**Sidewalk delivery robot for a rental fleet**

**Who and why**
- A rental firm leases robots to apartment estates and shops. They carry parcels and food from the gate to the door.
- Customers are untrained, sites change often, and the robots get knocked, leaned on and left in the rain.

**Product**
- A four-wheeled robot that finds its own way on pavements and opens its lidded cargo room for the recipient.

**Targets**
- Payload 25 kg; cargo room at least 45 litres.
- At most 770 mm long and 620 mm wide below 1 m height; body at most 780 mm high. Drivers must see it over parked cars, so something shows at 1.2 m or higher.
- Empty mass at most 65 kg.
- 6 km/h. Laden, it climbs and parks on 15° ramps.
- Turns round within a 1 m circle.
- Survives rolling off a 100 mm kerb laden. Ground clearance never under 40 mm.
- 36 V, about 1,300 W rated. Six hours' work per charge; recharged within 10 hours by the fleet's 42 V, 4 A chargers.
- IP54.

**People**
- The locked lid resists a 250 N pull; the open lid takes a 100 N lean.
- The lid must not trap fingers.
- An emergency stop halts every motion.
- Staff can open and tow a dead robot; passers-by cannot.

**Service**
- Wearing parts such as tyres are changed on site with hand tools.
- Body damage is repaired at the depot without replacing the whole body.

**Business**
- 300 a year.
- A middle-priced product: purchase price matters, but so do repair hours. Tooling must suit the volume.

---

**What 80 kg asks of four wheels**

I budget 52 kg for the empty robot. My piece-by-piece sum comes nearer 55, so with 25 kg of cargo I size everything for 80 kg, or 196 N a wheel. On a 15° ramp the slope pulls 785 N × sin 15° = 203 N, which is 5.5 Nm at each wheel of 108 mm radius. For kerb landings I take 1 kN on one wheel, five times its static load.

The 1 m turning circle decides the steering. With steered front wheels, a 416 mm wheelbase and 30° of lock, the rear axle's centre runs at 416 / tan 30° = 720 mm, so the circle is about 2 m. Two driven wheels with castors would turn on the spot, but each would need 11 Nm on the ramp. I drive all four wheels and steer by speed difference. The farthest point, a tip of the flag, swings at about 412 mm.

The price is scrubbed tyres. On dry paving with friction of 0.9, and each wheel 315 mm from the robot's middle, a turn takes 0.9 × 196 N × 208/315 × 0.108 m = 13 Nm a wheel, and 20 Nm if one diagonal carries six tenths more. A direct-drive hub motor of 300 W, with 7.5 Nm rated and 22.5 Nm peak, covers the ramp continuously and the turn for seconds. At 1,050° a second it gives 2.0 m/s, or 7.1 km/h. There is no gearbox or chain to maintain, but each wheel is heavy. An 8 Nm spring-applied brake sits in each motor. The ramp needs 22 Nm in all, and the four give 32. Three give 24, too close to rely on until the robot is weighed.

The motor's leads leave through a fixed hollow axle of 42CrMo4. At 1 kN its worst section, 69 mm from the wheel's middle, sees 69 Nm and about 220 MPa. A slack loop and one sealed plug let the wheel come off whole.

**Keeping four wheels down**

On a rigid frame one wheel lifts on uneven slabs, and the other three must then turn the robot. Each wheel gets a milled 6061 swing arm, 108 mm long, moving 4° down and 12° up: 7.5 and 22 mm at the wheel. The wheel stands 91 mm outboard of its arm, so 1 kN twists the arm with 91 Nm. I hold the pivot pin at both ends, in the tray's side and in an outer plate 54 mm away, which turns this into a couple of 1.7 kN; with its share of the strut's push, the inner end sees about 2 kN.

The spring of 4.5 mm wire is set to carry the empty robot with its arms level. It cannot absorb a kerb. Half the laden robot falling 100 mm brings 40 kg × 9.81 × 0.1 m = 39 J, about 20 J a corner, and the spring stores only some 3 J. Damper, tyre and a rubber bump stop must take the rest. Air-filled tyres help here and can puncture; I accept that and make them quick to change.

**A tray below, a tub above**

Battery, drives and computer sit in a welded tray of 3 mm 5052 sheet, with the 5.5 kg battery low in the middle. A deck closes it. Posts rise from the deck to a rim plate, so lid and latch loads run through metal and not through the covers.

At 300 a year, laser-cut and bent sheet needs no tools of its own. The large covers are 3 mm ASA, thermoformed and routed: half-metre injection moulds would not earn their cost. The forms therefore get draft, round edges and even walls, with bosses bonded on afterwards. Small fittings such as camera bezels are injection moulded, since their ribs, bosses and lens seats cannot be formed from sheet. I split the body wall into four panels so that one scrape costs one panel. Their seams are sealed with polyurethane, which must be cut to free a panel; that is depot work.

The cargo room is a foam liner that lifts out for washing. At mid-depth its inside measures about 0.153 m², and it is 335 mm deep: 51 litres. Under it a screwed hatch leads to the battery.

**A lid that strangers pull at**

The lid hinges at the front, behind the visor, and lifts at the tail. A worm gearmotor turns it and holds it without power. The lid's weight asks about 8 Nm as it leaves the seal and less as it rises. The motor is rated at 8 Nm, so it starts at its limit; the lid must be weighed before release, and a stronger motor chosen if it asks for more. A clutch slips at 12 Nm. A hand can still lift the tail with about (12 + 8) Nm / 0.57 m = 35 N.

A 250 N pull at the tail becomes 250 × 571/540 = 264 N at the latch. If a servo held the hook 15 mm off its axis, that would be 4 Nm against the servo's 3. So the claw hooks over its own pin, which is pressed into a post, and the servo only swings it. A cable behind a key-locked knob opens the claw on a dead robot.

Leaned on with 100 N, the open lid puts 58 Nm on the hinge. Two 8 mm stop pins, on a lever of 26 mm, take 1.1 kN each. Pushed toward shut, the lid gives way at 12 Nm / 0.58 m = 21 N, as the clutch slips. The 10 mm hinge arms should see 90 to 130 MPa, an estimate still to be tested. Each hinge block stands on its own post down to the deck.

Pressure-sensitive edges run round the rim and along the front seam. The last 15° close at a fifth of full speed, 0.14 m/s at the tail. Even the whole 7 mm of the rim's edge passes in 50 ms at that speed; whether the lid stops within the edges' give must be worked out from the drive's reaction time.

**Eyes, flag and weather**

Two stereo cameras look out of the brow, 22° to each side. They sit on a milled bar, because a formed panel would not hold their angles. Four wide-angle cameras cover front, sides and rear, and two ultrasonic sensors watch the low front.

A flag on a 10 mm glass-fibre pole reaches 1.35 m and needs no power. Someone will pull it. The empty robot tips sideways at 510 N × 0.236 m / 1.27 m = 95 N, and lengthwise, on its present axles, at 84 N. I size the mount for the larger; its stress is still to be calculated. Laden, it takes 146 N sideways before it tips, but mount and pole never see that once the pole folds sooner. The robot must not fall on whoever pulls (point 3 below). The mount is of ribbed PA6-GF30, screwed through the panel to a steel channel.

The fan draws street air through a filter mat in the belly and returns it through another. The rim plate is a tray with two drain hoses, for water that passes the lid's front seam.

**Power and stopping**

Driving, the robot draws 94 W / 0.92 for electronics and 35 W for the wheels: 137 W. Nine tenths of a 36 V, 28 Ah pack last 6.6 hours. The stop button's two contacts each hold one relay; behind both lie the wheel drives' contactor, the brakes, the lid motor and the latch. A key switch frees the brakes for towing, fed from outside if the pack is dead.

Without an eye, staff could only push, with 203 N for a laden robot on the ramp. So a plate of 2 mm stainless steel reaches out under the tail, with a 20 mm eye for a hook. Two of the rear skirt's screws pass through it into the tray. A strap that rises at 45° also lifts with 203 N, at the eye's rear edge, 46 mm behind the tray's. That is 9.3 Nm: about 96 MPa in the plate, which yields at some 200, and 425 N on each screw.

**Putting it together**

Wheels are built on the bench. The tray is welded, then fitted with arms, electrics and belly, and takes the wheels. The upper body is finished separately and lowered on; skirts, towing eye, liner, lid and visor follow. For a tyre, three screws free the wheel cover and six the outer rim flange, with the motor still shut and on the robot. Two screws free each filter.

**Check against the brief**

- Payload 25 kg: carried in the sizing, to be load tested. Cargo room: met, 51 litres.
- Size: met, 692 mm long over antenna mount and brow, 556 mm wide over the wheel covers, body 702 mm high. Visibility: met, 1.35 m.
- Mass: met on estimate, 52 to 55 kg; to be weighed.
- Speed: met, 7.1 km/h. Ramp: met, 5.5 Nm against 7.5, and the brakes hold.
- Turning circle: met, about 0.82 m. Repeated turns exceed the motors' rated torque, so their heating is to be tested.
- Kerb: not shown; this is the weakest point of the suspension. 20 J over 30 mm of wheel travel already average 0.67 kN, so the peak must be worked out, and arm, pin and axle checked for it, before the test.
- Clearance between the wheels: met, 72 mm under the towing eye's screws and 50 mm at full bump, less a few millimetres of tyre squash.
- Power: met by the motors' ratings, 4 × 300 + 100 = 1,300 W; peaks reach 55 A for seconds.
- Running time: not shown. The 6.6 hours assume 35 W for the wheels, and six hours allow them 907 Wh / 6 h − 102 W = 49 W; what ramps, turns and an ageing pack take is to be added up. Charging: 28 Ah / 4 A = 7 hours plus the taper, met.
- IP54: to be tested.
- Lid pull and finger protection: to be tested. Lean on the open lid: missed when empty, as the robot tips forward at about (510 N × 0.208 m − 8 Nm) / 1.25 m = 78 N on the lid's upper edge; laden, to be tested against the stops; toward shut it is not held, and the lid closes (points 1 and 2 below).
- Stop: met by the circuit when driving, but missed under tow, as the tow key frees the brakes past the button; the button must cut that feed too (point 4 below). Keyed opening: met by the release cable. Towing: met; a key frees the brakes, and the towing eye bears the 203 N of a laden robot on the ramp at about 96 MPa.
- Service on site: met. Panel repair: met, but slow, since sealant and the bonded rim strip must be cut and the lower screws lie under the rim plate.
- Price: not costed; parts, repair hours and the moulds' share at 300 a year need a costing before release.

**What I change next**

The model below still lacks these four changes. Its release waits for all four, as they guard people.

1. Move both axles out to at least (100 N × 1.25 m + 8 Nm for the opened lid's own weight) / 510 N = 0.261 m from the middle; the wheels then span 738 mm of the 770 allowed, and what the springs' sinking adds is to be worked out. A turn on the loaded diagonal then takes 1.6 × 0.9 × 196 N × 261/352 × 0.108 m = 22.6 Nm, so the wheel motors need clearly more than their 22.5 Nm peak.
2. Add a catch that holds the open lid against 58 Nm toward shut until the motor is to close it, and that staff can free by hand on a dead robot.
3. Put the flag pole on a sprung foot that folds well below 95 N and stands up again by itself, as drivers must still see it; how far below, wind and jolts must show.
4. Lead the tow key's feed to the brakes through a further opening contact of the stop button, so that pressing it sets the brakes under tow too.

design.py (build123d, millimetres) builds the pieces and their assembly, and ends with product, the parts list, where each made piece names the folder of its shop programs. Its other words: bodies: what moves as one, the first standing still; joins: how the copies of a body hold; joints: a tree, each at 0 in the pose drawn; stops: copies that meet at the end of a range; loops: pins that close a linkage; rolls: how it runs on the floor; springs: their two ends; cables: drawn only; order: each copy with the way it comes from, and how far; show: about six seconds of the product at work; along: threaded on before the wire is fixed; carries: the load of its use; yearly: how many are made in a year; spec: the ratings, loads, sizes and flows of such a product; drives: what moves each axis; tools: tool points with their payload. Part 1 of 5:

FILE: design.py
"""The nose points to -y, the robot's own left is +x."""
import math
from functools import cache

from build123d import *


# ---- Running gear
WHEEL_X, WHEEL_Y, WHEEL_R = 236, 208, 108
TYRE_W, BEAD_R, RIM_R, FLANGE_R, RIM_HALF = 50, 77.8, 78, 85, 21  # the rim of a 50-156 tyre
TREAD_GROOVES = 24
CAP_R, CAP_FACE_R, CAP_FACE_Z, CAP_SCREW_R, CAP_WALL, CAP_RIM_Z, CAP_SEAT = 91, 59, 42, 66, 2.5, 26, 33.5
HUB_FACE_Z, HUB_FLOOR_Z, HUB_END_Z, HUB_BOSS_Z, HUB_BOSS_R, HUB_PILOT_R, RING_T = 28, 23, -27, 39, 26, 69.5, 5
COVER_R, COVER_FLANGE_Z, COVER_FLOOR_Z, COVER_BACK_Z = 80, -32, -29, -43.5
MAGNET_R, MAGNET_Z, STATOR_R, STATOR_BORE_R, STATOR_Z, END_TURNS = 70, (-21, 17), 62.5, 44, (-20, 16), 5.5
AXLE_D, AXLE_SHANK_D, AXLE_SEAT_D, AXLE_BORE, AXLE_END_Z, AXLE_FLAT = 17, 16, 22, 10, -118, 7
BEARING_D, BEARING_W, BEARING_Z = 40, 12, (-37, 24)  # 6203
BEARING_SEAT_R = BEARING_D / 2 - 0.01  # N7
SEAL_D, SEAL_W, SHIM_T, CROSS_PIN, CROSS_PIN_Z, BOND = 30, 5, 0.5, (6, 32), 5, 0.03
WEB_Z, CARRIER_HUB_Z, ENCODER_SCREWS, ENCODER_RING, LEAD_SLOT = (-6, 0), 10, [(12, -30), (-12, -30)], (66, 46, 3), (-24, -10, 8)
BRAKE_R, BRAKE_H, BRAKE_SCREW_R, BRAKE_HEX, BRAKE_FLANGE, DISC_R, DISC_Z = 39, 19, 32, 42, 3, 35, (13, 16)
RIM_SCREW_R, RIM_SCREWS, O_RING = 74, 6, (136, 2, -24.1)
VALVE_R, VALVE_D, VALVE_WAY, VALVE_TIP_Z, CHUCK_ROOM, CHUCK_FLOOR_Z = 75.3, 5.5, 8, -42, 19, HUB_END_Z + 0.2
VALVE_THREAD_D, VALVE_PITCH, VALVE_THREAD_L, VALVE_CAP = 7.7, 0.794, 10, (9.5, 9)  # the Schrader thread 8V1
ARM_L, ARM_W, ARM_PLAY, ARM_TOP, ARM_SLOT_V, ARM_BUMP, ARM_DROOP = 108, 50, 0.2, 6.5, 14.5, 12, 4
PIVOT_Y = WHEEL_Y - ARM_L
PIN_D, PIN_SPIGOT, BUSH_D, BUSH_L, BUSH_FLANGE, STOP_U, BUFFER_D = 12, (9, 2.7), 16, 12, 2, 33, 16
CLAMP_PITCH, CLAMP_SIZE, CLAMP_T = (30, 26), (47, 43), 5
STRUT_FOOT, STRUT_HEAD, STRUT_EYE_W, STRUT_SEAT = (62, 26), (38, 154), 24, (28, 24)  # from the pivot
STRUT_L = math.dist(STRUT_FOOT, STRUT_HEAD)
STRUT_EYE, STRUT_NECK_D, STRUT_SEAT_SIZE, ROD_D = (20, 16, 11), 14, (40, 4), 8  # eye: across, wide, and across its spacers
BUMP_STOP, RETAINER_SPIGOT = (20, 16), 1.5  # on the damper's rod, across and long; it stands on the retainer's spigot
SPRING_D, SPRING_WIRE, SPRING_L = 36, 4.5, round(STRUT_L - sum(STRUT_SEAT), 2)

# ---- Frame
SHEET, BEND_R = 3, 3
TRAY_X, TRAY_Y, TRAY_Z, TRAY_LIP, TRAY_TONGUE, TRAY_TABS, TAB_W = 118, 184, 80, 26, 214, (-150, 0, 150), 30
BULKHEAD_Y, DECK_Z, RIM_Z = 177, 297, 632
PIN_L = ARM_W + 2 * (BUSH_FLANGE + ARM_PLAY)
ARM_X, OUTER_X = TRAY_X + PIN_L / 2, TRAY_X + PIN_L
STAY_Y, STAY_Z, STAY_H, STAY_FLANGE, STAY_SCREWS = 74, 187, 202, (25, 94), [(15, v) for v in (-35, 0, 35)]
DECK_SCREWS = [(sx * 133, y) for sx in (1, -1) for y in (-168, 0, 168)]
HATCH, HATCH_OPENING, HATCH_T, GASKET_T, GASKET_FREE = (228, 330), (180, 296), 2, 2, 3
HATCH_SCREWS = [(sx * 103, y) for sx in (1, -1) for y in (-140, 0, 140)]
POST_D, POSTS = 16, [(sx * x, y) for sx in (1, -1) for x, y in ((200, -205), (211, 160))]
VENT_Z, VENT_D, FAN, VENT_SCREWS = 128, 76, (80, 25), [(u * 35.75, v * 35.75) for u in (1, -1) for v in (1, -1)]  # the hole pattern of an 80 mm fan
THIN, DUCT_X, DUCT_Y, DUCT_Z, DUCT_FOOT = 2, 170, 62, 172, (40, 22)
FILTER_X, FILTER, FILTER_T, GRILLE, GRILLE_SLOT, GRILLE_SLOTS, GRILLE_PITCH, GRILLE_SCREWS = 144, (48, 136), 4, (58, 170), (44, 7), 12, 10, [(0, 76), (0, -76)]
CLINCH_HOLE, STANDOFF_HOLE, GLAND_HOLE, INSERT_HOLE = {4: 5.4, 5: 6.4}, {3: 4.2, 4: 7.1}, 16.2, {4: 5, 5: 6}
PITCH, PILOT = {3: 0.5, 4: 0.7, 5: 0.8, 6: 1, 8: 1.25}, 2.3
BLEND, RIB_BLEND = 1.2, 0.6  # in mouldings: inside corners between walls, and the roots of ribs, spigots and thin walls
PIN_PRESS = 0.02  # a hole is reamed so much under an m6 pin that only its fit retains
LEAD_IN, CLEAR = 0.5, {3: 3.4, 4: 4.5, 5: 5.5, 6: 6.6, 8: 8.4}

# ---- Body: four corner arcs, joined by crowned ends and sides
CORNER_X, CORNER_Y, CORNER_R = 108, (-158, 150), 135
NOSE_Y, TAIL_Y, HALF_W = -308, 298, 246
WALL, GLUE, SEAM = 3, 0.1, 0.6
SEAM_Y = (-178, 168)
PANEL_Z, LEDGE_Z, FRONT_PANEL_TOP = 336, 323, 650.6
PANEL_FOOT, RIM_GAP, BEAD = PANEL_Z - GLUE + GASKET_T, 0.7, (5, 3.5)  # the panels stand on a seal; the sealant's bead, wide and high
WAIST_OFF, WAIST_NOSE, STRIP_T = 24, 12, 10
LID_LINE_Z, LID_SLOPE, LID_GAP, TRIM_H, TRIM_SQUEEZE = 653, 2, 1.5, 7, 1.5
CROWN_Y, CROWN_Z, CROWN_ACROSS, CROWN_ALONG, CROWN_EDGE = -170, 702, 1600, 3700, 7
COWL_SEAM, COWL_GAP = [(-244, 720), (-244, 684), (-218, 656)], 3
SEAM_EDGE_W, SEAM_EDGE_FOOT, SEAM_EDGE_FOOT_T = 8, (7.5, 18), 2.5  # the sensing edge along the lid's front; its foot from and to, behind the visor
VISOR_Z, VISOR_CORNER, VISOR_GAP = 556, 24, GASKET_T
VISOR_FIXINGS, VISOR_NUT, VISOR_WASHER, VISOR_NUT_HOLE, BAR_EAR = [(31, 646), (14, 576)], (16, 1, 7), 16, 10, 12  # turn and z: on the camera bar, and on the front panel
BEAK_Y, BEAK_R, BEAK_Z = -346, 90, (620, 653)
BROW_Z, BROW_SLOT, BROW_T, DEPTH_CAM_AT, DEPTH_LENSES = 671, (300, 25), 2, 66, (-34, -8, 7, 34)
LAMP_ANGLE, LAMP_Z, LAMP_SIZE, LAMP_CORNER = 37, 602, (88, 60), 13
EYE_AT, EYE_TURN, EYE_R, EYE_BODY_R, PUPIL_R, PUPIL_OFF, EYE_MOUND = (93, -311, 415), 16, 59, 54, 44, 6, (63, 122)
FRONT_CAM_Z, FRONT_CAM_SIZE = 592, (54, 38)
SIDE_CAM_Y, SIDE_CAM_Z, BEZEL_R, BEZEL_H, BEZEL_HOLE = -78, 596, 35, 19, 50
FUNNEL_ANGLE, FUNNEL_Z, FUNNEL_SIZE = 33, 584, (136, 78)
STOP_ANGLE, STOP_Z, STOP_WELL_R, STOP_DEPTH, BUTTON_HOLE = 153, 600, 30, 18, 22.3
KEY_HOLE, BEZEL_KEY, EYE_KEY, EYE_PHASE = 4, (0, 25.6), (0, 54.9), (150, 30)
SCOOP_SIZE, SCOOP_DEPTH, GRIP_SIZE = (110, 28), 17, (116, 11)
TAIL_HALF, TAIL_FROM_Y, TAIL_FROM_Z = 138, 259, 656
TAIL_SLOTS, TAIL_SLOT, TAIL_LIGHT_Z, TAIL_LIGHT = (-81, -27, 27, 81), (44, 7), 660.5, (180, 6, 3)  # behind the lens
MOUNT_Y, MOUNT_Z, MOUNT_R, MOUNT_T, MOUNT_BOLTS = -152, 599, 36, 12, [(u, v) for u in (-10, 10) for v in (-21, 23)]
POLE_AT, POLE_LEAN, POLE_D, POLE_L, SOCKET_D, SOCKET_L = (-33, -27, 21), 7.3, 10, 635, 20, 96
SLEEVE_AT, SLEEVE_L, WING_T, WING_SPREAD = 598, 182, 2, 48
WING = [(4, 44), (138, 106, 22), (138, 181, 42), (4, 181)]

# ---- Chassis tub. Rows: z, nose, tail, wheel well, flank, half length of the flank between the wheel arches, corner
TUB_Z, TUB_SEAM_Y, FASCIA_DRAFT, FASCIA_Z, FASCIA_Y = 77, 190, 3.5, 235, (-302, 288)
fascia = lambda z: [y + math.copysign(1, y) * (z - FASCIA_Z) * math.tan(math.radians(FASCIA_DRAFT)) for y in FASCIA_Y]
TUB_ROWS = [(TUB_Z, -228, 226, 150, 170, 36, 16), (TUB_Z, -244, 240, 169, 192, 40, 22), (TUB_Z, -260, 254, 182.5, 216, 44, 30),
            (100, -272, 265, 184, 229, 50, 34), (135, -287, 276, 185, 237, 64, 36), (168, *fascia(168), 186, 241, 79, 38),
            (200, *fascia(200), 187, 243, 93, 40), (235, *fascia(235), 189, 246, 112, 42), (260, *fascia(260), 198, 248, 134, 45),
            (276, *fascia(276), 226, 251, 160, 70)]
CHIN_Z, CHIN_SLOPE, CHIN_R = 170, 32, 1600
TUB_FLARE = [(284, 6), (296, 9), (306, 10), (316, 11)]
POD_X, POD_Z, POD_SIZE, POD_HOLE = 101, 236, (88, 50), (62, 31)
BELLY_SCREWS = [(sx * 92, y) for sx in (1, -1) for y in (-140, 40)]
SKIRT_SCREWS, SKIRT_LIP_SCREWS = (60, 203), [(60, -319), (60, 301)]
TOW_PLATE, TOW_EYE = [(74, 191, 8), (74, 216, 20), (18, 268, 20)], (20, 250)  # the eye's diameter and y
AXLE_NOTCH = (203, 115.5, 50)  # y, z and diameter
ANTENNA_Z, ANTENNA_OUT, ANTENNA_SCREWS = 240, 46, [(14, 0), (-14, 0)]
REAR_FITTINGS = {"Tow socket": (102, 235, GLAND_HOLE), "Tow switch": (62, 235, BUTTON_HOLE), "Main switch": (-62, 235, BUTTON_HOLE), "Charge socket": (-102, 235, GLAND_HOLE),
                 "Release knob": (0, 202, BUTTON_HOLE)}  # x, z, hole
FITTING_WAY, SERVICE_GAP, SERVICE_HALF, SERVICE_Z, SERVICE_LIP_Y, SERVICE_SCREWS = 29, 1, 118, 184, 271.5, [(x, 277.5) for x in (-108, -44, 44, 108)]
HOSE_D, HOSE_HOLE, DECK_DRAINS, SKIRT_DRAINS = 8, 8.5, [(60, -274), (-60, -274)], [(14, -224), (-14, -224)]

# ---- Inside the body
BLOCK_IN, BLOCK_H, BLOCK_BOSS, LEDGE_IN = 15.1, 22, 8, 23
TOP_BLOCKS_AT, FOOT_BLOCKS_AT = ((72, 106), 115), ((63, 115), 100)  # turns on the corners, y on the flanks; staggered, so that a long driver reaches the lower screws
LINER = [(218, -193, 45), (218, 120, 40), (104, 238, 40)]
LINER_WALL, LINER_DRAFT, LINER_LIP, LINER_TOP, SEAL_T = 9, 1.5, 6, 647.9, 6
LINER_Z = DECK_Z + SHEET + GASKET_T + HATCH_T
PAN, PAN_Z, PAN_WALL, PAN_LIP, SPINE_T = [(224, -214, 70), (224, 274, 130)], 652, 3, 10, 3
PAN_DRAFT, SEAM_SEAL, SEAM_SEAL_T, SEAM_SQUEEZE = 3, (-7, 7), 3.4, 0.8
SPINE_Z, SPINE_HALF, SPINE_Y, SPINE_H, SPINE_WINDOWS = PAN_Z + PAN_WALL, 68, (-208.5, 268.5), (26, 12), [(0, -30), (0, 140)]
HINGE_Y, HINGE_Z, HINGE_D, HINGE_FLAT, LID_OPEN = -276, 674, 10, 4, 90
OPEN_STOP, OPEN_STOP_PIN, NECK_SLOT, NECK_SLOT_AT, CUP_DEPTH, CUP_WALL, CUP_SPOUT = (26, 10), (8, 22), (16, 86), (56.5, HINGE_Y + 30), 24, 1.2, 10
PILLOW_X, PILLOW_T, PILLOW_BOLTS, GEARBOX_W, GEARBOX_BOLTS, WORM_OFF = 36, 12, (-13, 37), 34, [(-13, -15), (13, -15)], 22
PILLOW_FOOT_U, HINGE_POST_T, HINGE_POST_HEAD, HINGE_POST_U, HINGE_POST_SCREWS = (-19, 44), 10, 13, (-5, 5, 29), (11, 23)  # the post's front at head and foot, and its back
GOOSE_X, GOOSE_T, GOOSE_SEAT, GOOSE_STOP = PILLOW_X + PILLOW_T + 1.3, 10, SPINE_Z + SPINE_T - HINGE_Z, OPEN_STOP[1] - OPEN_STOP_PIN[0] / 2
ARM_SCREWS, ARM_NOTCH = [(GOOSE_X + GOOSE_T / 2, y) for y in (-200, -130)], (12, 27)
GOOSE = [(-11, 11, 10.5), (-11, -64, 27), (64, -64, 44), (64, GOOSE_SEAT, 3), (154, GOOSE_SEAT), (154, -1, 4), (47, 3, 14), (47, -47, 31), (GOOSE_STOP, -47, 9),
         (GOOSE_STOP, -14, 10), (11, -6, 8), (11, 11, 10.5)]
BAR = [(49, -312.5, 4), (146, -254.5, 3), (39, -300.5, 12)]
BAR_BOLTS, DEPTH_CAM, DEPTH_CAM_IN, DEPTH_CAM_SCREWS = (139.5, -265.5), (90, 25, 25), 7.2, [(-28, 0), (28, 0)]
LATCH_Y, LATCH_Z, LATCH_OPEN, CLAW_T, CLAW_PLAY, SERVO_BACK, SERVO_SCREWS = 264, 601, 36, 3, 0.3, 39, [(0, 2), (0, -26)]
LATCH_POST, LATCH_PIN, HORN_PIN, CLAW_EYE = (-22, LATCH_Y), (6, 30), (0, -14), (-17, 5.5)
LATCH_WINDOW = (24, 17, 3, (0, LATCH_Y + 4))
RELEASE_AT, LID_SWITCH_AT, LID_SWITCH_GAP, LID_SWITCH_L = (-8, LATCH_Y + CLAW_EYE[0]), (-37, 254), 1.5, 30
STRIKER_Y, STRIKER_Z, STRIKER_HALF, STRIKER_BAR, STRIKER_T, STRIKER_SCREWS, BRACKET_SCREWS = 263, 614, 44, 6, 2, [(14, 252), (-14, 252)], [(58, LATCH_Y - 7), (58, LATCH_Y + 7)]
CAMERA_EARS, CAMERA_LENS = [(16, 0), (-16, 0)], (14, 16)
HOOD_DEPTH, FUNNEL_DEPTH, EYE_BACK, EYE_SCREW_R, LAMP_BACK, LAMP_SCREWS = 12, 34, -18, 49, -24, [(31, 0), (-31, 0)]

# ---- Electrics
BOARD_T, BOARD_UP, SOCKET_H = 1.6, 12, 6
BATTERY, BATTERY_Y, BATTERY_STUDS = (160, 170, 120), -20, [(sx * 60, -20 + sy * 93) for sx in (1, -1) for sy in (1, -1)]
SAFETY_BOARD, SAFETY_AT, LIGHT_BOARD, LIGHT_Z, BOARD_EDGE = (160, 88), (0, 128), (140, 84), 460, 5
SHIELD, SHIELD_HOOD, SHIELD_SCREWS = (148, 100), 30, [(s * (PILLOW_X + PILLOW_T / 2), v) for s in (1, -1) for v in (22, -22)]
DRIVE, DRIVE_FOOT, DRIVE_Z, DRIVE_SCREWS = (150, 97, 31), 4, 218, [(u, v) for u in (-65, 65) for v in (-38, 38)]
GLANDS, WHEEL_SOCKETS, WHEEL_PLUG_L, WHEEL_SOCKET_L = [(-24, 150), (0, 174), (24, 150)], [(72, 150), (-72, 150)], 33, 18
GNSS, GNSS_Y, GNSS_Z = 34, -314, 684
DECK_GROMMETS, GROMMET_HOLE = [(0, -222), (-80, 254)], 32
# Units that are screwed on from behind: middle on the plate, size, screws
FRONT_UNITS = {"Computer": ((0, 241), (130, 90, 52), [(u, v) for u in (-52, 52) for v in (-34, 34)]), "Brake resistor": ((0, 108), (90, 26, 24), [(-36, 0), (36, 0)])}
REAR_UNITS = {"Converter": ((48, 240), (74, 74, 32), [(-28, 0), (28, 0)]), "Contactor": ((-52, 256), (64, 42, 48), [(-26, 0), (26, 0)]), "Fuse holder": ((-52, 206), (64, 26, 26), [(-22, 0), (22, 0)])}
DECK_UNITS = {"Camera hub": ((104, -226), (100, 50, 24), [(-40, 0), (40, 0)]), "Modem": ((58, 254), (100, 34, 24), [(-40, 0), (40, 0)]), "Speaker": ((0, -308), (76, 44, 20), [(-28, 14), (28, 14)])}
SOUND_SLOT = (56, 12, 6, (0, -320))


# ================================================================ Outlines and skins
def sin(a):
    return math.sin(math.radians(a))


def cos(a):
    return math.cos(math.radians(a))


def ease(t):
    t = min(max(t, 0), 1)
    return t * t * (3 - 2 * t)


def crowning(half_span, reach):
    """Radius of the arc that joins two corner arcs and bulges to reach, and the angle at which it meets them."""
    r = (half_span**2 + reach**2 - CORNER_R**2) / (2 * (reach - CORNER_R))
    return r, math.degrees(math.asin(half_span / (r - CORNER_R)))


MID_Y = sum(CORNER_Y) / 2
FRONT_R, FRONT_A = crowning(CORNER_X, CORNER_Y[0] - NOSE_Y)
REAR_R, REAR_A = crowning(CORNER_X, TAIL_Y - CORNER_Y[1])
SIDE_R, SIDE_A = crowning(CORNER_Y[1] - MID_Y, HALF_W - CORNER_X)


def facing(origin, turn, tip=0):
    """An upright plane that looks out of the body: turn 0 is ahead, 90 to the left; tip looks down."""
    return Plane(origin, x_dir=(cos(turn), sin(turn), 0), z_dir=(sin(turn) * cos(tip), -cos(turn) * cos(tip), -sin(tip)))


def on_body(turn, z=0, off=0):
    """The plane that touches the body's outline, moved out by off, where the outline looks that way."""
    a = abs(turn)
    if a < FRONT_A:
        x, y, r = 0, NOSE_Y + FRONT_R, FRONT_R
    elif a > 180 - REAR_A:
        x, y, r = 0, TAIL_Y - REAR_R, REAR_R
    elif abs(a - 90) < SIDE_A:
        x, y, r = HALF_W - SIDE_R, MID_Y, SIDE_R
    else:
        x, y, r = CORNER_X, CORNER_Y[a > 90], CORNER_R
    return facing((math.copysign(1, turn) * (x + (r + off) * sin(a)), y - (r + off) * cos(a), z), turn)


def side_turn(y):
    return 90 + math.degrees(math.asin((y - MID_Y) / SIDE_R))


def outline_arcs(off=0, nose=0):
    """The eight arcs of the body's plan as start, middle and end; nose pushes the front arc further out."""
    front = crowning(CORNER_X, CORNER_Y[0] - NOSE_Y + nose)[1]
    turns = [front, 50, 90 - SIDE_A, 90, 90 + SIDE_A, 130, 180 - REAR_A]
    left = [tuple(on_body(t, 0, off).origin)[:2] for t in turns]
    ring = [*left, (0, TAIL_Y + off), *[(-x, y) for x, y in left[::-1]], (0, NOSE_Y - nose - off), left[0]]
    return [ring[k:k + 3] for k in range(0, 16, 2)]


def outline(off=0, z=0, nose=0):
    with BuildSketch(Plane.XY.offset(z)) as plan:
        with BuildLine():
            for arc in outline_arcs(off, nose):
                ThreePointArc(*arc)
        make_face()
    return plan.sketch


def waist(off=0, z=0):
    return outline(WAIST_OFF + off, z, WAIST_NOSE)


def rim_plan(off, z):
    """The body's outline, moved out by off, which steps forward round the finger scoop."""
    with BuildSketch(level(z)) as plan:
        add(outline(off))
        with Locations((0, TAIL_Y + WALL - SCOOP_DEPTH + off)):
            RectangleRounded(SCOOP_SIZE[0] - 2 * off, 60, 2, align=(Align.CENTER, Align.MIN), mode=Mode.SUBTRACT)
    return plan.sketch


def rounded(corners, plane=Plane.XY):
    """A polygon whose corners (u, v, radius) are rounded."""
    with BuildSketch(plane) as shape:
        Polygon(*[c[:2] for c in corners], align=None)
        for u, v, r in (c for c in corners if len(c) > 2):
            fillet(shape.vertices().sort_by_distance((u, v, 0))[0], r)
    return shape.sketch


def pane(plane, w, h, r, at=(0, 0)):
    with BuildSketch(plane) as shape, Locations(at):
        RectangleRounded(w, h, r) if 2 * r < h else SlotOverall(w, h)
    return shape.sketch


def discs(plane, d, spots=((0, 0),)):
    with BuildSketch(plane) as shape, Locations(*spots):
        Circle(d / 2)
    return shape.sketch


def ring_of(r, count, start=0):
    return [(r * cos(start + 360 * k / count), r * sin(start + 360 * k / count)) for k in range(count)]


def mirrored(spots):
    return [(s * x, y) for x, y in spots for s in (1, -1)]


def turned(profile):
    """Half a section (r, z) for a revolve about z."""
    return rounded(profile, Plane.XZ)


def skin(net, wall, closed=False):
    """A smooth solid through rows of points that rise and run anticlockwise; with wall, the room inside that wall."""
    wires, last, n = [], len(net) - 1, len(net[0])
    for i, row in enumerate(net):
        points = []
        for j, p in enumerate(row):
            along = row[(j + 1) % n] - row[j - 1] if closed else row[min(j + 1, n - 1)] - row[max(j - 1, 0)]
            up = net[min(i + 1, last)][j] - net[max(i - 1, 0)][j] if i < last else Vector(0, 0, 1)
            points.append(p - along.cross(up).normalized() * wall)
        edge = Edge.make_spline(points, periodic=closed, parameters=list(range(n + closed)))
        wires.append(Wire([edge] if closed else [edge, Edge.make_line(points[-1], points[0])]))
    return Solid.make_loft(wires)


def smoothed(points, closed):
    """One round of corner cutting: twice the points, nearer to a cubic spline."""
    n, out = len(points), []
    for k, p in enumerate(points):
        inner = closed or 0 < k < n - 1
        out.append((points[k - 1] + p * 6 + points[(k + 1) % n]) / 8 if inner else p)
        if closed or k < n - 1:
            out.append((p + points[(k + 1) % n]) / 2)
    return out


def front_row(z, off, push):
    """Points round the nose from flank to flank, each pushed forward by push(x, y, z)."""
    left = [FRONT_A * k / 14 for k in range(1, 14)] + [FRONT_A + (87 - FRONT_A) * k / 16 for k in range(17)]
    points = [on_body(t, z, off).origin for t in (*[-t for t in left[::-1]], 0, *left)]
    return [Vector(p.X, p.Y - push(p.X, p.Y, z), z) for p in points]


def eye_mounds(x, y, z):
    """The face swells round each eye to a flat that carries the ring."""
    weights, lifts = [], []
    for side in (1, -1):
        u, v = (side * x - EYE_AT[0]) / cos(EYE_TURN), z - EYE_AT[2]
        weights.append(1 - ease((math.hypot(u, v) - EYE_MOUND[0]) / (EYE_MOUND[1] - EYE_MOUND[0])))
        lifts.append(y - EYE_AT[1] - max(u, -EYE_MOUND[0] - 8) * sin(EYE_TURN))
    return (1 - (1 - weights[0]) * (1 - weights[1])) * sum(w * h for w, h in zip(weights, lifts)) / sum(weights) if sum(weights) else 0


VISOR_OFF = WALL + VISOR_GAP
BEAK_CENTRE = BEAK_Y + BEAK_R
BEAK_A = math.degrees(math.acos((CORNER_R + VISOR_OFF - BEAK_R) / math.hypot(CORNER_X, CORNER_Y[0] - BEAK_CENTRE)) - math.atan2(CORNER_X, CORNER_Y[0] - BEAK_CENTRE))


def beak(x, y, z):
    """The brow: a round tip and two flat cheeks that run into the corners."""
    if abs(x) > CORNER_X + (CORNER_R + VISOR_OFF) * sin(BEAK_A):
        return 0
    ahead = math.sqrt(BEAK_R**2 - x * x) if abs(x) < BEAK_R * sin(BEAK_A) else (BEAK_R - abs(x) * sin(BEAK_A)) / cos(BEAK_A)
    return (y - BEAK_CENTRE + ahead) * ease((z - BEAK_Z[0]) / (BEAK_Z[1] - BEAK_Z[0]))


@cache
def face_form(wall):
    return skin([front_row(z, 0, eye_mounds) for z in range(280, 680, 11)], wall)


@cache
def crown(wall):
    """All that lies under the lid's doubly curved top."""
    r, top = CROWN_ACROSS - wall, CROWN_Z - wall
    edge = top - 300**2 / (2 * r)
    axis = Axis((0, CROWN_Y, CROWN_Z - CROWN_ALONG), (1, 0, 0))
    with BuildPart() as form:
        with BuildSketch(Plane.XZ.offset(-CROWN_Y)) as section:
            with BuildLine():
                Bezier((-300, edge), (0, 2 * top - edge), (300, edge))
                Polyline((300, edge), (300, 480), (-300, 480), (-300, edge))
            make_face()
        revolve(axis=axis, revolution_arc=14)
    return form.part.rotate(axis, -9).solid()


def crowned(body, wall):
    """The body cut to the crown, with its top edge rounded."""
    body = (body & crown(wall)).solid()
    top = body.faces().filter_by(GeomType.REVOLUTION).sort_by(SortBy.AREA)[-1]
    return body.fillet(CROWN_EDGE - wall, [e for e in top.edges() if abs(e.center().X) > 1 or e.center().Y < BEAK_CENTRE or e.center().Y > 0]).solid()


@cache
def visor_form(wall):
    return crowned(skin([front_row(z, VISOR_OFF, beak) for z in range(546, 712, 4)], wall), wall)


def lid_sides(wall):
    low, high, lean = 615, 710, sin(3)
    return Solid.make_loft([outline(VISOR_OFF - wall - (z - LID_LINE_Z) * lean, z).face().outer_wire() for z in (low, high)], ruled=True)


@cache
def lid_form(wall):
    return crowned(lid_sides(wall), wall)


def tub_row(z, nose, tail, well, flank, half, corner):
    def quarter(end):
        root = half + 14 + (flank - well) / 2
        return [(0, end), (58, end), (118, end), (well - corner, end), (well, end - corner), (well, (end - corner + root) / 2), (well, root), (flank, half + 6), (flank + 0.5, half - 6), (flank + 1, half / 2)]

    left = [*[(x, -y) for x, y in quarter(-nose)], (flank + 1, 0), *quarter(tail)[::-1]]
    return [Vector(x, y, z) for x, y in left + [(-x, y) for x, y in left[-2:0:-1]]]


def flare_row(z, off):
    """The fascias rise straight on, while the flanks follow the body's outline."""
    ends = tub_row(z, *fascia(z), TUB_ROWS[-1][3] + off - 4, *TUB_ROWS[-1][4:])
    flank = [66, 77, 86, side_turn(-140), side_turn(-75), 90, side_turn(75), side_turn(138), 96, 106, 117]
    left = [*ends[:5], *[on_body(t, z, off - 6 * abs(cos(t))).origin for t in flank], *ends[16:21]]
    return left + [Vector(-p.X, p.Y, z) for p in left[-2:0:-1]]


def chin(wall, y):
    """The hollow facet under a fascia, which meets it in an arched crease."""
    slope = facing((0, y, CHIN_Z), 180 * (y > 0), CHIN_SLOPE)
    sag = 260**2 / (2 * CHIN_R)
    with BuildPart(mode=Mode.PRIVATE) as cut:
        with BuildSketch(Plane(slope.origin, x_dir=slope.x_dir, z_dir=-slope.y_dir)):
            with BuildLine():
                ThreePointArc((-260, sag - wall), (0, -wall), (260, sag - wall))
                Polyline((260, sag - wall), (260, 90), (-260, 90), (-260, sag - wall))
            make_face()
        extrude(amount=160, both=True)
    return cut.part


@cache
def tub_form(wall):
    net = [tub_row(*row) for row in TUB_ROWS] + [flare_row(*row) for row in TUB_FLARE]
    for _ in range(2):
        net = list(zip(*[smoothed(column, False) for column in zip(*[smoothed(row, True) for row in net])]))
    return (skin(net[3:], wall, closed=True) - [chin(wall, y) for y in fascia(CHIN_Z)]).solid()


def level(z):
    return Plane.XY.offset(z)


def bore(plane, d, spots, depth):
    """Holes from that plane down into the piece that is being built."""
    extrude(discs(plane, d, spots), -depth, mode=Mode.SUBTRACT)


def tap(plane, d, spots, depth):
    """Blind tapped holes, drilled two pitches deeper than the thread."""
    bore(plane, d, spots, depth)
    bore(plane, d - PITCH[d], spots, depth + 2 * PITCH[d])


def lead_in(d, z, spot=(0, 0)):
    """Chamfers a bore's mouth at each of those heights."""
    for height, way in zip(z, SIDES):
        extrude(discs(level(height), d + 2 * LEAD_IN, [spot]), way * (LEAD_IN + 1), taper=45, mode=Mode.SUBTRACT)


def pilots(z, spots, depth):
    """Cored holes for thread-forming screws, from that height upward."""
    extrude(discs(level(z), PILOT + 0.1, spots), depth, taper=0.7, mode=Mode.SUBTRACT)


def edges_at(part, z):
    """The edges that lie level at that height."""
    return part.edges().filter_by(lambda edge: all(abs((edge @ t).Z - z) < 0.001 for t in (0, 0.3, 0.6, 1)))


def seam_between(part, first, second):
    """The edges of a part where the skins of two of its solids meet."""
    return part.edges().filter_by(lambda edge: all(solid.shell().distance_to(edge @ t) < 0.001 for solid in (first, second) for t in (0.3, 0.7)))


def span(x, y, z, mode=Mode.ADD):
    """A block between those limits."""
    with Locations((min(x), min(y), min(z))):
        Box(*(abs(b - a) for a, b in (x, y, z)), align=Align.MIN, mode=mode)


def both_sides(corners):
    return [*corners, *[(-c[0], *c[1:]) for c in corners[::-1]]]


def grown(corners, off, z):
    """A rounded polygon at height z, moved out all round by off."""
    with BuildSketch(level(z)) as plan:
        add(rounded(both_sides(corners)))
        if off:
            offset(amount=off)
    return plan.sketch


def body_at(plane, off):
    """The body's outline, moved out by off, as a solid in that plane's own frame."""
    return plane.to_local_coords(Solid.extrude(outline(off, 400).face(), (0, 0, 300)))


def shifted(spots, by):
    return [(u + by[0], v + by[1]) for u, v in spots]


def board_holes(size):
    return [(u * (size[0] / 2 - BOARD_EDGE), v * (size[1] / 2 - BOARD_EDGE)) for u in (1, 0, -1) for v in (1, -1)]


SIDES = (1, -1)
LID_PLANE = Plane((0, 0, LID_LINE_Z), x_dir=(1, 0, 0), z_dir=(0, sin(LID_SLOPE), cos(LID_SLOPE)))
EYES = [facing((s * EYE_AT[0], *EYE_AT[1:]), s * EYE_TURN) for s in SIDES]
EYE_SEATS = [Plane(eye.offset(GLUE).location * Rot(0, 0, a)) for eye, a in zip(EYES, EYE_PHASE)]
LAMPS = [on_body(s * LAMP_ANGLE, LAMP_Z) for s in SIDES]
SIDE_CAMS = [on_body(s * side_turn(SIDE_CAM_Y), SIDE_CAM_Z) for s in SIDES]
FRONT_CAM, FUNNEL, SCOOP = on_body(0, FRONT_CAM_Z), on_body(FUNNEL_ANGLE - 180, FUNNEL_Z), on_body(180, RIM_Z)
MOUNT, STOP = on_body(side_turn(MOUNT_Y), MOUNT_Z), on_body(STOP_ANGLE, STOP_Z)
HOOD = FRONT_CAM.offset(VISOR_GAP - GLUE)
VISOR_SEATS = [on_body(s * turn, z, -WALL - GLUE) for turn, z in VISOR_FIXINGS for s in SIDES]
GRIP = LID_PLANE.shift_origin(LID_PLANE.from_local_coords((0, TAIL_Y + 2 - SCOOP_DEPTH, 0)))
POLE = Plane(POLE_AT, x_dir=(0, 0, 1), z_dir=(-sin(POLE_LEAN), cos(POLE_LEAN), 0))  # on the flag mount
CHEEKS = [facing((s * (BEAK_R * sin(BEAK_A) + DEPTH_CAM_AT * cos(BEAK_A)), BEAK_CENTRE - BEAK_R * cos(BEAK_A) + DEPTH_CAM_AT * sin(BEAK_A), BROW_Z), s * BEAK_A) for s in SIDES]
FRONT_FASCIA = facing((0, FASCIA_Y[0], FASCIA_Z), 0, FASCIA_DRAFT)
REAR_FASCIA = facing((0, FASCIA_Y[1], FASCIA_Z), 180, FASCIA_DRAFT)
SERVICE = REAR_FASCIA.offset(-WALL - SERVICE_GAP)
FITTING_SPOTS = {name: (-x, z - FASCIA_Z) for name, (x, z, _) in REAR_FITTINGS.items()}
FILTER_SPOTS = mirrored([(FILTER_X, 0)])
GRILLE_SPOTS = [spot for at in FILTER_SPOTS for spot in shifted(GRILLE_SCREWS, at)]
PODS = [(s * POD_X, POD_Z - FASCIA_Z) for s in SIDES]
TOP_BLOCKS, FOOT_BLOCKS = ([on_body(s * t, 0, -BLOCK_IN) for t in (*turns, side_turn(-y), side_turn(y)) for s in SIDES] for turns, y in (TOP_BLOCKS_AT, FOOT_BLOCKS_AT))
TOP_SPOTS, FOOT_SPOTS = ([(b.origin.X, b.origin.Y) for b in blocks] for blocks in (TOP_BLOCKS, FOOT_BLOCKS))
DEPTH_CAM_FOOT = Plane((0, -DEPTH_CAM[1] / 2, -19), x_dir=(1, 0, 0), z_dir=(0, -1, 0))  # on the depth camera
BAR_SCREWS = [tuple(c.offset(-DEPTH_CAM_IN).from_local_coords(DEPTH_CAM_FOOT.from_local_coords(spot)))[:2] for c in CHEEKS for spot in DEPTH_CAM_SCREWS]
SKIRT_SPOTS = [(s * SKIRT_SCREWS[0], e * SKIRT_SCREWS[1]) for e in (-1, 1) for s in SIDES]


# ================================================================ Thermoformed covers
def below_lid():
    split(bisect_by=LID_PLANE.offset(-LID_GAP - TRIM_H), keep=Keep.BOTTOM)


def front_panel_windows():
    """Each opening as a sketch on a plane that looks out of the panel, and how deep it is cut."""
    return [*[(discs(eye.offset(8), 2 * EYE_BODY_R + 0.6), 20) for eye in EYES],
            *[(pane(lamp.offset(2), LAMP_SIZE[0] - 17, LAMP_SIZE[1] - 13, 8), 16) for lamp in LAMPS],
            (pane(FRONT_CAM.offset(2), FRONT_CAM_SIZE[0] + 8, FRONT_CAM_SIZE[1] + 8, 9), 10),
            (pane(on_body(0, RIM_Z + 22, 2), 376, 40, 8), 55)]


def make_front_panel():
    with BuildPart() as panel:
        add(face_form(0))
        add(face_form(WALL), mode=Mode.SUBTRACT)
        span((-300, 300), (-400, SEAM_Y[0] - SEAM), (PANEL_FOOT, FRONT_PANEL_TOP), Mode.INTERSECT)
        for window, depth in front_panel_windows():
            extrude(window, -depth, mode=Mode.SUBTRACT)
        for seat in EYE_SEATS:
            bore(seat.offset(2), KEY_HOLE, [EYE_KEY], 10)
        for seat in VISOR_SEATS[2:]:
            bore(seat.offset(5), VISOR_NUT_HOLE, [(0, 0)], 7)
    return panel.part


def body_wall():
    extrude(outline(0, PANEL_FOOT), 340)
    extrude(outline(-WALL, PANEL_Z), 340, mode=Mode.SUBTRACT)
    below_lid()


def side_panel(side):
    with BuildPart() as panel:
        body_wall()
        span((0, side * 300), SEAM_Y, (0, 700), Mode.INTERSECT)
        bore(SIDE_CAMS[side < 0].offset(2), BEZEL_HOLE, [(0, 0)], 8)
        bore(SIDE_CAMS[side < 0].offset(2), KEY_HOLE, [BEZEL_KEY], 8)
        if side > 0:
            bore(MOUNT.offset(2), CLEAR[5], MOUNT_BOLTS, 8)
    return panel.part


def make_left_panel():
    return side_panel(1)


def make_right_panel():
    return side_panel(-1)


def rear_panel_windows():
    return [(pane(FUNNEL.offset(2), FUNNEL_SIZE[0] - 11, FUNNEL_SIZE[1] - 11, 12), 30), (pane(SCOOP.offset(2), SCOOP_SIZE[0], 2 * SCOOP_SIZE[1] - 8, 14), 12),
            (discs(STOP.offset(2), 2 * STOP_WELL_R + 0.6), 14)]


def make_rear_panel():
    with BuildPart() as panel:
        body_wall()
        span((-300, 300), (SEAM_Y[1] + SEAM, 400), (0, 700), Mode.INTERSECT)
        for window, depth in rear_panel_windows():
            extrude(window, -depth, mode=Mode.SUBTRACT)
    return panel.part


def visor_windows():
    return [*[(pane(lamp.offset(8), LAMP_SIZE[0] + 1, LAMP_SIZE[1] + 2 * GLUE, LAMP_CORNER), 22) for lamp in LAMPS],
            (pane(HOOD.offset(6), *FRONT_CAM_SIZE, 6), 12),
            (pane(facing((0, BEAK_Y - 2, BROW_Z), 0), *BROW_SLOT, BROW_SLOT[1] / 2), 70)]


def visor_side():
    return rounded([(-400, VISOR_Z), (COWL_SEAM[2][0], VISOR_Z), *COWL_SEAM[::-1], (-400, COWL_SEAM[0][1])], Plane.YZ)


def visor_corners():
    """The scrap at each rounded lower corner."""
    y, r = COWL_SEAM[2][0], VISOR_CORNER
    tip = LAMPS[0].to_local_coords(Vector(CORNER_X + math.sqrt((CORNER_R + VISOR_OFF)**2 - (y - CORNER_Y[0])**2), y, VISOR_Z))
    scrap = [(0, 0, r), (0, r + 4), (10, r + 4), (10, -10), (-r - 4, -10), (-r - 4, 0)]
    return [rounded([(s * (tip.X + u), tip.Y + v, *radius) for u, v, *radius in scrap[::s]], lamp.offset(2)) for s, lamp in zip(SIDES, LAMPS)]


def make_visor():
    """Visor, brow and the fixed front of the roof in one."""
    with BuildPart() as visor:
        add(visor_form(0))
        add(visor_form(WALL), mode=Mode.SUBTRACT)
        extrude(visor_side(), 300, both=True, mode=Mode.INTERSECT)
        for window, depth in visor_windows():
            extrude(window, -depth, mode=Mode.SUBTRACT)
        for corner in visor_corners():
            extrude(corner, 30, both=True, mode=Mode.SUBTRACT)
    return visor.part


def lid_seam(back):
    """The side view of a line so far behind the visor's rear edge; its top leans with the lid's rim."""
    return [(y + back + max(z - COWL_SEAM[1][1], 0) * math.tan(math.radians(LID_SLOPE)), z) for y, z in COWL_SEAM]


LID_SEAM = lid_seam(COWL_GAP + SEAM_EDGE_W)
LIGHT_WAY_DEPTH = 22


def light_ways():  # through the rear wall, under the tail lens
    return [pane(on_body(180, TAIL_LIGHT_Z, 5), *TAIL_SLOT, TAIL_SLOT[1] / 2, (x, 0)) for x in TAIL_SLOTS]


def make_lid():
    with BuildPart() as lid:
        add(lid_form(0))
        add(lid_form(WALL), mode=Mode.SUBTRACT)
        split(bisect_by=LID_PLANE, keep=Keep.TOP)
        extrude(rounded([*LID_SEAM, (LID_SEAM[2][0], 600), (400, 600), (400, LID_SEAM[0][1])], Plane.YZ), 300, both=True, mode=Mode.INTERSECT)
        for window in light_ways():
            extrude(window, -LIGHT_WAY_DEPTH, mode=Mode.SUBTRACT)
    return lid.part


def make_seam_edge():
    """The lid's front edge, across the roof and down both flanks, in the lid's colour. It yields, and a finger under it stops the lid and sends it back."""
    with BuildPart() as edge:
        for outer, inner, front, back in ((0, WALL + GLUE, COWL_GAP, COWL_GAP + SEAM_EDGE_W - GLUE), (WALL + GLUE, WALL + SEAM_EDGE_FOOT_T, *SEAM_EDGE_FOOT)):
            with BuildPart():
                extrude(rounded([*lid_seam(front), *lid_seam(back)[::-1]], Plane.YZ), 300, both=True)
                add(lid_form(outer), mode=Mode.INTERSECT)
                add(lid_form(inner), mode=Mode.SUBTRACT)
        split(bisect_by=LID_PLANE, keep=Keep.TOP)
    return edge.part


def make_lid_grip():
    """Bonded inside the lid's tail: it roofs the finger scoop, so that a hand lifts the lid by it, and it presses the edge strip's lip there."""
    (w, h), t = GRIP_SIZE, 2.5
    with BuildPart() as grip:
        extrude(pane(Plane.XY, w, 40, 3, (0, 20)), h, taper=1)
        add(GRIP.to_local_coords(lid_sides(WALL + GLUE)), mode=Mode.INTERSECT)
        with BuildSketch(level(t)) as pockets:
            with Locations((0, t)), GridLocations((w - t) / 3, 1, 3, 1):
                Rectangle((w - t) / 3 - t, 30, align=(Align.CENTER, Align.MIN))
            with Locations((0, SCOOP_DEPTH - t - REAR_R)):
                Circle(REAR_R, mode=Mode.INTERSECT)
            fillet(pockets.vertices(), 1.5)
        extrude(amount=h, taper=-1, mode=Mode.SUBTRACT)
        fillet(edges_at(grip, t), BLEND)
    return grip.part


TAIL_WALL = 1.5


def make_tail_lens():
    with BuildPart() as lens:
        add(lid_form(-GLUE - TAIL_WALL))
        add(lid_form(-GLUE), mode=Mode.SUBTRACT)
        span((-TAIL_HALF, TAIL_HALF), (TAIL_FROM_Y, 400), (TAIL_FROM_Z, 700), Mode.INTERSECT)
    return lens.part


def pan_form(wall):
    with BuildPart() as pan:
        extrude(grown(PAN, wall * math.tan(math.radians(PAN_DRAFT)) - wall, PAN_Z + wall), 60, taper=-PAN_DRAFT)
        fillet(pan.edges().group_by(Axis.Z)[0], 5 - wall)
    return pan.part


ARM_NOTCH_DEPTH, ARM_SCREW_WAY = 12, 11


def arm_notches():
    """Each hinge arm comes in through the front wall and the floor's edge."""
    w, h = ARM_NOTCH
    return [pane(Plane.XZ.offset(-SPINE_Y[0] + ARM_NOTCH_DEPTH + 0.5), w, h + 8, 3.2, (x, PAN_Z + h / 2 - 4)) for x, _ in mirrored(ARM_SCREWS[:1])]


def make_inner_lid():
    with BuildPart() as pan:
        extrude(grown(PAN, PAN_LIP, PAN_Z), 60)
        add(crown(WALL + GLUE + PAN_WALL), mode=Mode.SUBTRACT)
        add(pan_form(0))
        add(crown(WALL + GLUE), mode=Mode.INTERSECT)
        add(pan_form(PAN_WALL), mode=Mode.SUBTRACT)
        for notch in arm_notches():
            extrude(notch, -ARM_NOTCH_DEPTH, mode=Mode.SUBTRACT)
        bore(level(PAN_Z + 4), ARM_SCREW_WAY, mirrored(ARM_SCREWS), 6)
        bore(level(PAN_Z + 4), CLEAR[4], STRIKER_SCREWS, 6)
        bore(level(PAN_Z + 4), 6, [TAIL_LEAD], 6)
        bore(PAN_BACK, 4, [TAIL_LIGHT_END], 5)
    return pan.part


TAIL_LEAD, TAIL_LIGHT_END = (-100, -204), (80, 0)
PAN_BACK = facing((0, PAN[1][1] + (TAIL_LIGHT_Z - PAN_Z) * math.tan(math.radians(PAN_DRAFT)), TAIL_LIGHT_Z), 180, PAN_DRAFT)


def ledge_form(wall):
    with BuildPart() as ledge:
        loft([waist(-wall + 0.5, LEDGE_Z - 10), waist(-wall - 0.7, PANEL_Z - max(wall, GLUE))], ruled=True)
        fillet(ledge.edges().group_by(Axis.Z)[-1], 8 - wall)
    return ledge.part


def make_waist_ledge():
    with BuildPart() as ledge:
        add(ledge_form(0))
        add(ledge_form(WALL), mode=Mode.SUBTRACT)
        split(bisect_by=level(LEDGE_Z), keep=Keep.TOP)
        extrude(outline(-LEDGE_IN, LEDGE_Z), 20, mode=Mode.SUBTRACT)
        bore(level(PANEL_Z), CLEAR[4], FOOT_SPOTS, WALL)
    return ledge.part


@cache
def tub():
    with BuildPart() as shell:
        add(tub_form(0))
        split(bisect_by=level(DECK_Z - 1), keep=Keep.BOTTOM)
        extrude(waist(-1, DECK_Z), -WALL)
        add(tub_form(WALL), mode=Mode.SUBTRACT)
    return shell.part


def filter_ways():
    """The fan draws air in through the one on the right, and it leaves through the one on the left."""
    return [pane(Plane.XY.offset(TUB_Z + 5), *FILTER, 4, at) for at in FILTER_SPOTS]


def make_belly():
    with BuildPart() as belly:
        add(tub())
        span((-300, 300), (SEAM - TUB_SEAM_Y, TUB_SEAM_Y - SEAM), (0, 400), Mode.INTERSECT)
        bore(level(TUB_Z + 5), CLEAR[5], BELLY_SCREWS, 8)
        bore(level(TUB_Z + 5), CLEAR[4], GRILLE_SPOTS, 8)
        for way in filter_ways():
            extrude(way, -8, mode=Mode.SUBTRACT)
    return belly.part


def axle_notch(end, side):
    return facing((side * 200, end * AXLE_NOTCH[0], AXLE_NOTCH[1]), side * 90)


def skirt_windows(end):
    if end < 0:
        return [(pane(FRONT_FASCIA.offset(2), *POD_HOLE, POD_HOLE[1] / 2, at), 10) for at in PODS]
    return [(discs(REAR_FASCIA.offset(2), FITTING_WAY, [spot]), 10) for spot in FITTING_SPOTS.values()]

def skirt(end):
    with BuildPart() as cover:
        add(tub())
        span((-300, 300), (end * TUB_SEAM_Y, end * 400), (0, 400), Mode.INTERSECT)
        for window, depth in [*skirt_windows(end), *[(discs(axle_notch(end, s), AXLE_NOTCH[2]), 40) for s in SIDES]]:
            extrude(window, -depth, mode=Mode.SUBTRACT)
        bore(level(TUB_Z + 5), CLEAR[5], SKIRT_SPOTS, 8)
        bore(level(DECK_Z), CLEAR[4], mirrored(SKIRT_LIP_SCREWS), WALL)
        if end < 0:
            extrude(pane(level(DECK_Z), *SOUND_SLOT), -WALL, mode=Mode.SUBTRACT)
            bore(level(TUB_Z + 6), HOSE_HOLE, SKIRT_DRAINS, 8)
        else:
            bore(ANTENNA.offset(2), 3.2, ANTENNA_SCREWS, 8)
            bore(ANTENNA.offset(2), 7, [(0, 0)], 8)
    return cover.part


ANTENNA = REAR_FASCIA.shift_origin(REAR_FASCIA.from_local_coords((0, ANTENNA_Z - FASCIA_Z, 0)))


def make_front_skirt():
    return skirt(-1)


def make_rear_skirt():
    return skirt(1)


# ================================================================ Lenses, bezels and fittings; z looks out of the body
def make_lamp_lens():
    """Opal sheet, bent hot to the corner and bonded into the visor's window; its edges stand square to its faces."""
    with BuildPart() as lens:
        loft([pane(level(r - CORNER_R), 2 * r * math.tan(math.asin(LAMP_SIZE[0] / 2 / (CORNER_R + VISOR_OFF))), LAMP_SIZE[1], LAMP_CORNER) for r in (120, 144)], ruled=True)
        add(body_at(LAMPS[0], VISOR_OFF), mode=Mode.INTERSECT)
        add(body_at(LAMPS[0], VISOR_GAP), mode=Mode.SUBTRACT)
    return lens.part


def lamp_well():
    return extrude(pane(level(LAMP_BACK), 71, 47, 7), -LAMP_BACK, taper=-1, mode=Mode.PRIVATE)


def make_lamp_housing():
    with BuildPart() as housing:
        extrude(pane(level(LAMP_BACK), 77, 53, 10), -LAMP_BACK, taper=1)
        add(lamp_well(), mode=Mode.SUBTRACT)
        for u, v in LAMP_SCREWS:
            extrude(pane(level(LAMP_BACK), 6, 2.4, 0.5, (u + math.copysign(3.5, u), v)), 7, taper=1)
        extrude(discs(level(LAMP_BACK), 6.4, LAMP_SCREWS), 8, taper=1)
        add(body_at(LAMPS[0], -WALL - GLUE), mode=Mode.INTERSECT)
        pilots(LAMP_BACK, LAMP_SCREWS, 8)
    return housing.part


BROW_WINDOW_Z, BROW_WINDOW_L, LENS_HOLE = (655, 687), 130, 10


def make_brow_window():
    r = BEAK_R - WALL - 2 * GLUE
    edge = lambda r, along: (r * sin(BEAK_A) + along * cos(BEAK_A), BEAK_CENTRE - r * cos(BEAK_A) + along * sin(BEAK_A))
    with BuildPart() as window:
        with BuildSketch(level(BROW_WINDOW_Z[0])):
            with BuildLine():
                for radius in (r, r - BROW_T):
                    ThreePointArc(*mirrored([edge(radius, 0)])[:1], (0, BEAK_CENTRE - radius), mirrored([edge(radius, 0)])[1])
                for s in SIDES:
                    Polyline(*[(s * x, y) for x, y in (edge(r, 0), edge(r, BROW_WINDOW_L), edge(r - BROW_T, BROW_WINDOW_L), edge(r - BROW_T, 0))])
            make_face()
        extrude(amount=BROW_WINDOW_Z[1] - BROW_WINDOW_Z[0])
        for cheek in CHEEKS:
            bore(cheek, LENS_HOLE, [(u, 0) for u in DEPTH_LENSES], 8)
    return window.part


PUPIL_Z, PUPIL_T, EYE_SCREW_TURN = -4, 2, 60
EYE_SCREWS = ring_of(EYE_SCREW_R, 3, EYE_SCREW_TURN)


def make_eye_ring():
    with BuildPart() as eye:
        revolve(turned([(0, 2.2), (EYE_R - 0.1, 2.2, 1.5), (EYE_R, 0), (EYE_BODY_R, 0, RIB_BLEND), (EYE_BODY_R - 0.3, EYE_BACK), (0, EYE_BACK)]), Axis.Z)
        extrude(discs(Plane.XY, KEY_HOLE - 0.3, [EYE_KEY]), -WALL - 1, taper=1)  # key
        pupil = [(PUPIL_OFF, 0)]
        loft([discs(level(2.2), 2 * EYE_R - 7), discs(level(PUPIL_Z + PUPIL_T), 2 * PUPIL_R + 0.5, pupil)], mode=Mode.SUBTRACT)
        seat, sunk = PUPIL_R + 0.25, PUPIL_Z - RIB_BLEND - 0.05  # a round groove takes the lens's edge and its spare glue
        groove = [(seat, sunk, RIB_BLEND), (seat - 1.4, sunk, RIB_BLEND), (seat - 1.8, PUPIL_Z)]
        add(revolve(turned([(0, PUPIL_Z + PUPIL_T), (seat, PUPIL_Z + PUPIL_T), *groove, (0, PUPIL_Z)]), Axis.Z, mode=Mode.PRIVATE).moved(Pos(PUPIL_OFF, 0)), mode=Mode.SUBTRACT)
        with BuildPart(mode=Mode.SUBTRACT):  # cored from behind
            revolve(turned([(0, -2), (EYE_BODY_R - 2.4, -2, BLEND), (EYE_BODY_R - 2.1, EYE_BACK), (0, EYE_BACK)]), Axis.Z)
            back = [(0, 0), (70, 0), (70, -2.1), (PUPIL_R + 3.5, -2.1, BLEND), (PUPIL_R + 2, PUPIL_Z - 2, BLEND), (0, PUPIL_Z - 2)]
            add(revolve(turned(back), Axis.Z, mode=Mode.PRIVATE).moved(Pos(PUPIL_OFF, 0)), mode=Mode.SUBTRACT)
            with BuildSketch(level(EYE_BACK)), PolarLocations(EYE_SCREW_R + 3, len(EYE_SCREWS), EYE_SCREW_TURN):
                SlotCenterToCenter(6, 5.6)  # the bosses run into the wall
            extrude(amount=-EYE_BACK, taper=-0.7, mode=Mode.SUBTRACT)
        bore(level(PUPIL_Z), 2 * PUPIL_R - 7, pupil, 2)
        pilots(EYE_BACK, EYE_SCREWS, 15.5)
    return eye.part


def make_eye_lens():
    """Smoked acrylic: dark until the LEDs behind it draw the pupil."""
    with BuildPart() as lens:
        extrude(discs(Plane.XY, 2 * PUPIL_R), PUPIL_T)
    return lens.part


BEZEL_SEAT = -1


def make_camera_bezel():
    r, h, spigot = BEZEL_R, BEZEL_H, BEZEL_HOLE / 2 - 0.3
    with BuildPart() as bezel:
        revolve(turned([(0, h), (20, h, 3), (r - 0.2, 3.5, 3), (r, 0), (r - 2.4, 0), (r - 2.6, 2.5, BLEND), (spigot + 0.2, 10.2, RIB_BLEND), (spigot, 0),
                        (spigot - 0.1, -WALL), (spigot - 1.6, -WALL), (spigot - 1.9, 12.6, BLEND), (19, h - 2.4, BLEND), (16.3, h - 2.4, BLEND), (14.8, h - 6.2), (0, h - 6.2)]), Axis.Z)
        extrude(discs(level(BEZEL_SEAT), 5.4, CAMERA_EARS), h - 1, taper=-0.7)
        extrude(discs(level(-WALL), KEY_HOLE - 0.3, [BEZEL_KEY]), 12.5, taper=-0.7)  # key
        revolve(turned([(0, h - 7), (7.2, h - 7), (7.2, h - 4), (13, h - 4, BLEND), (14.5, h), (0, h)]), Axis.Z, mode=Mode.SUBTRACT)
        pilots(BEZEL_SEAT, CAMERA_EARS, h - 2)
    return bezel.part


def camera_floor(depth):
    """Lens hole and the two bosses that hold a camera behind a floor at that depth."""
    back = 1 - depth - CAMERA_LENS[1]
    extrude(discs(level(back), 6, CAMERA_EARS), CAMERA_LENS[1] - 1.3, taper=-1)
    bore(level(1 - depth), CAMERA_LENS[0] + 0.5, [(0, 0)], 6)
    pilots(back, CAMERA_EARS, CAMERA_LENS[1] - 3)


def make_camera_hood():
    w, h = FRONT_CAM_SIZE
    with BuildPart() as hood:
        loft([pane(level(1), w + 7, h + 7, 9), pane(level(-HOOD_DEPTH + 2), 36, 28, 7)], ruled=True)
        loft([pane(level(1), w + 1, h + 1, 6), pane(level(-HOOD_DEPTH + 4), 30, 23, 5)], ruled=True, mode=Mode.SUBTRACT)
        add(body_at(HOOD, VISOR_GAP - GLUE), mode=Mode.INTERSECT)
        camera_floor(HOOD_DEPTH - 4)
    return hood.part


def funnel_form(sections, r):
    with BuildPart(mode=Mode.PRIVATE) as form:
        loft([pane(level(z), *size) for z, *size in sections], ruled=True)
        fillet([edge for z, *_ in sections[1:] for edge in edges_at(form, z)], r)
    return form.part
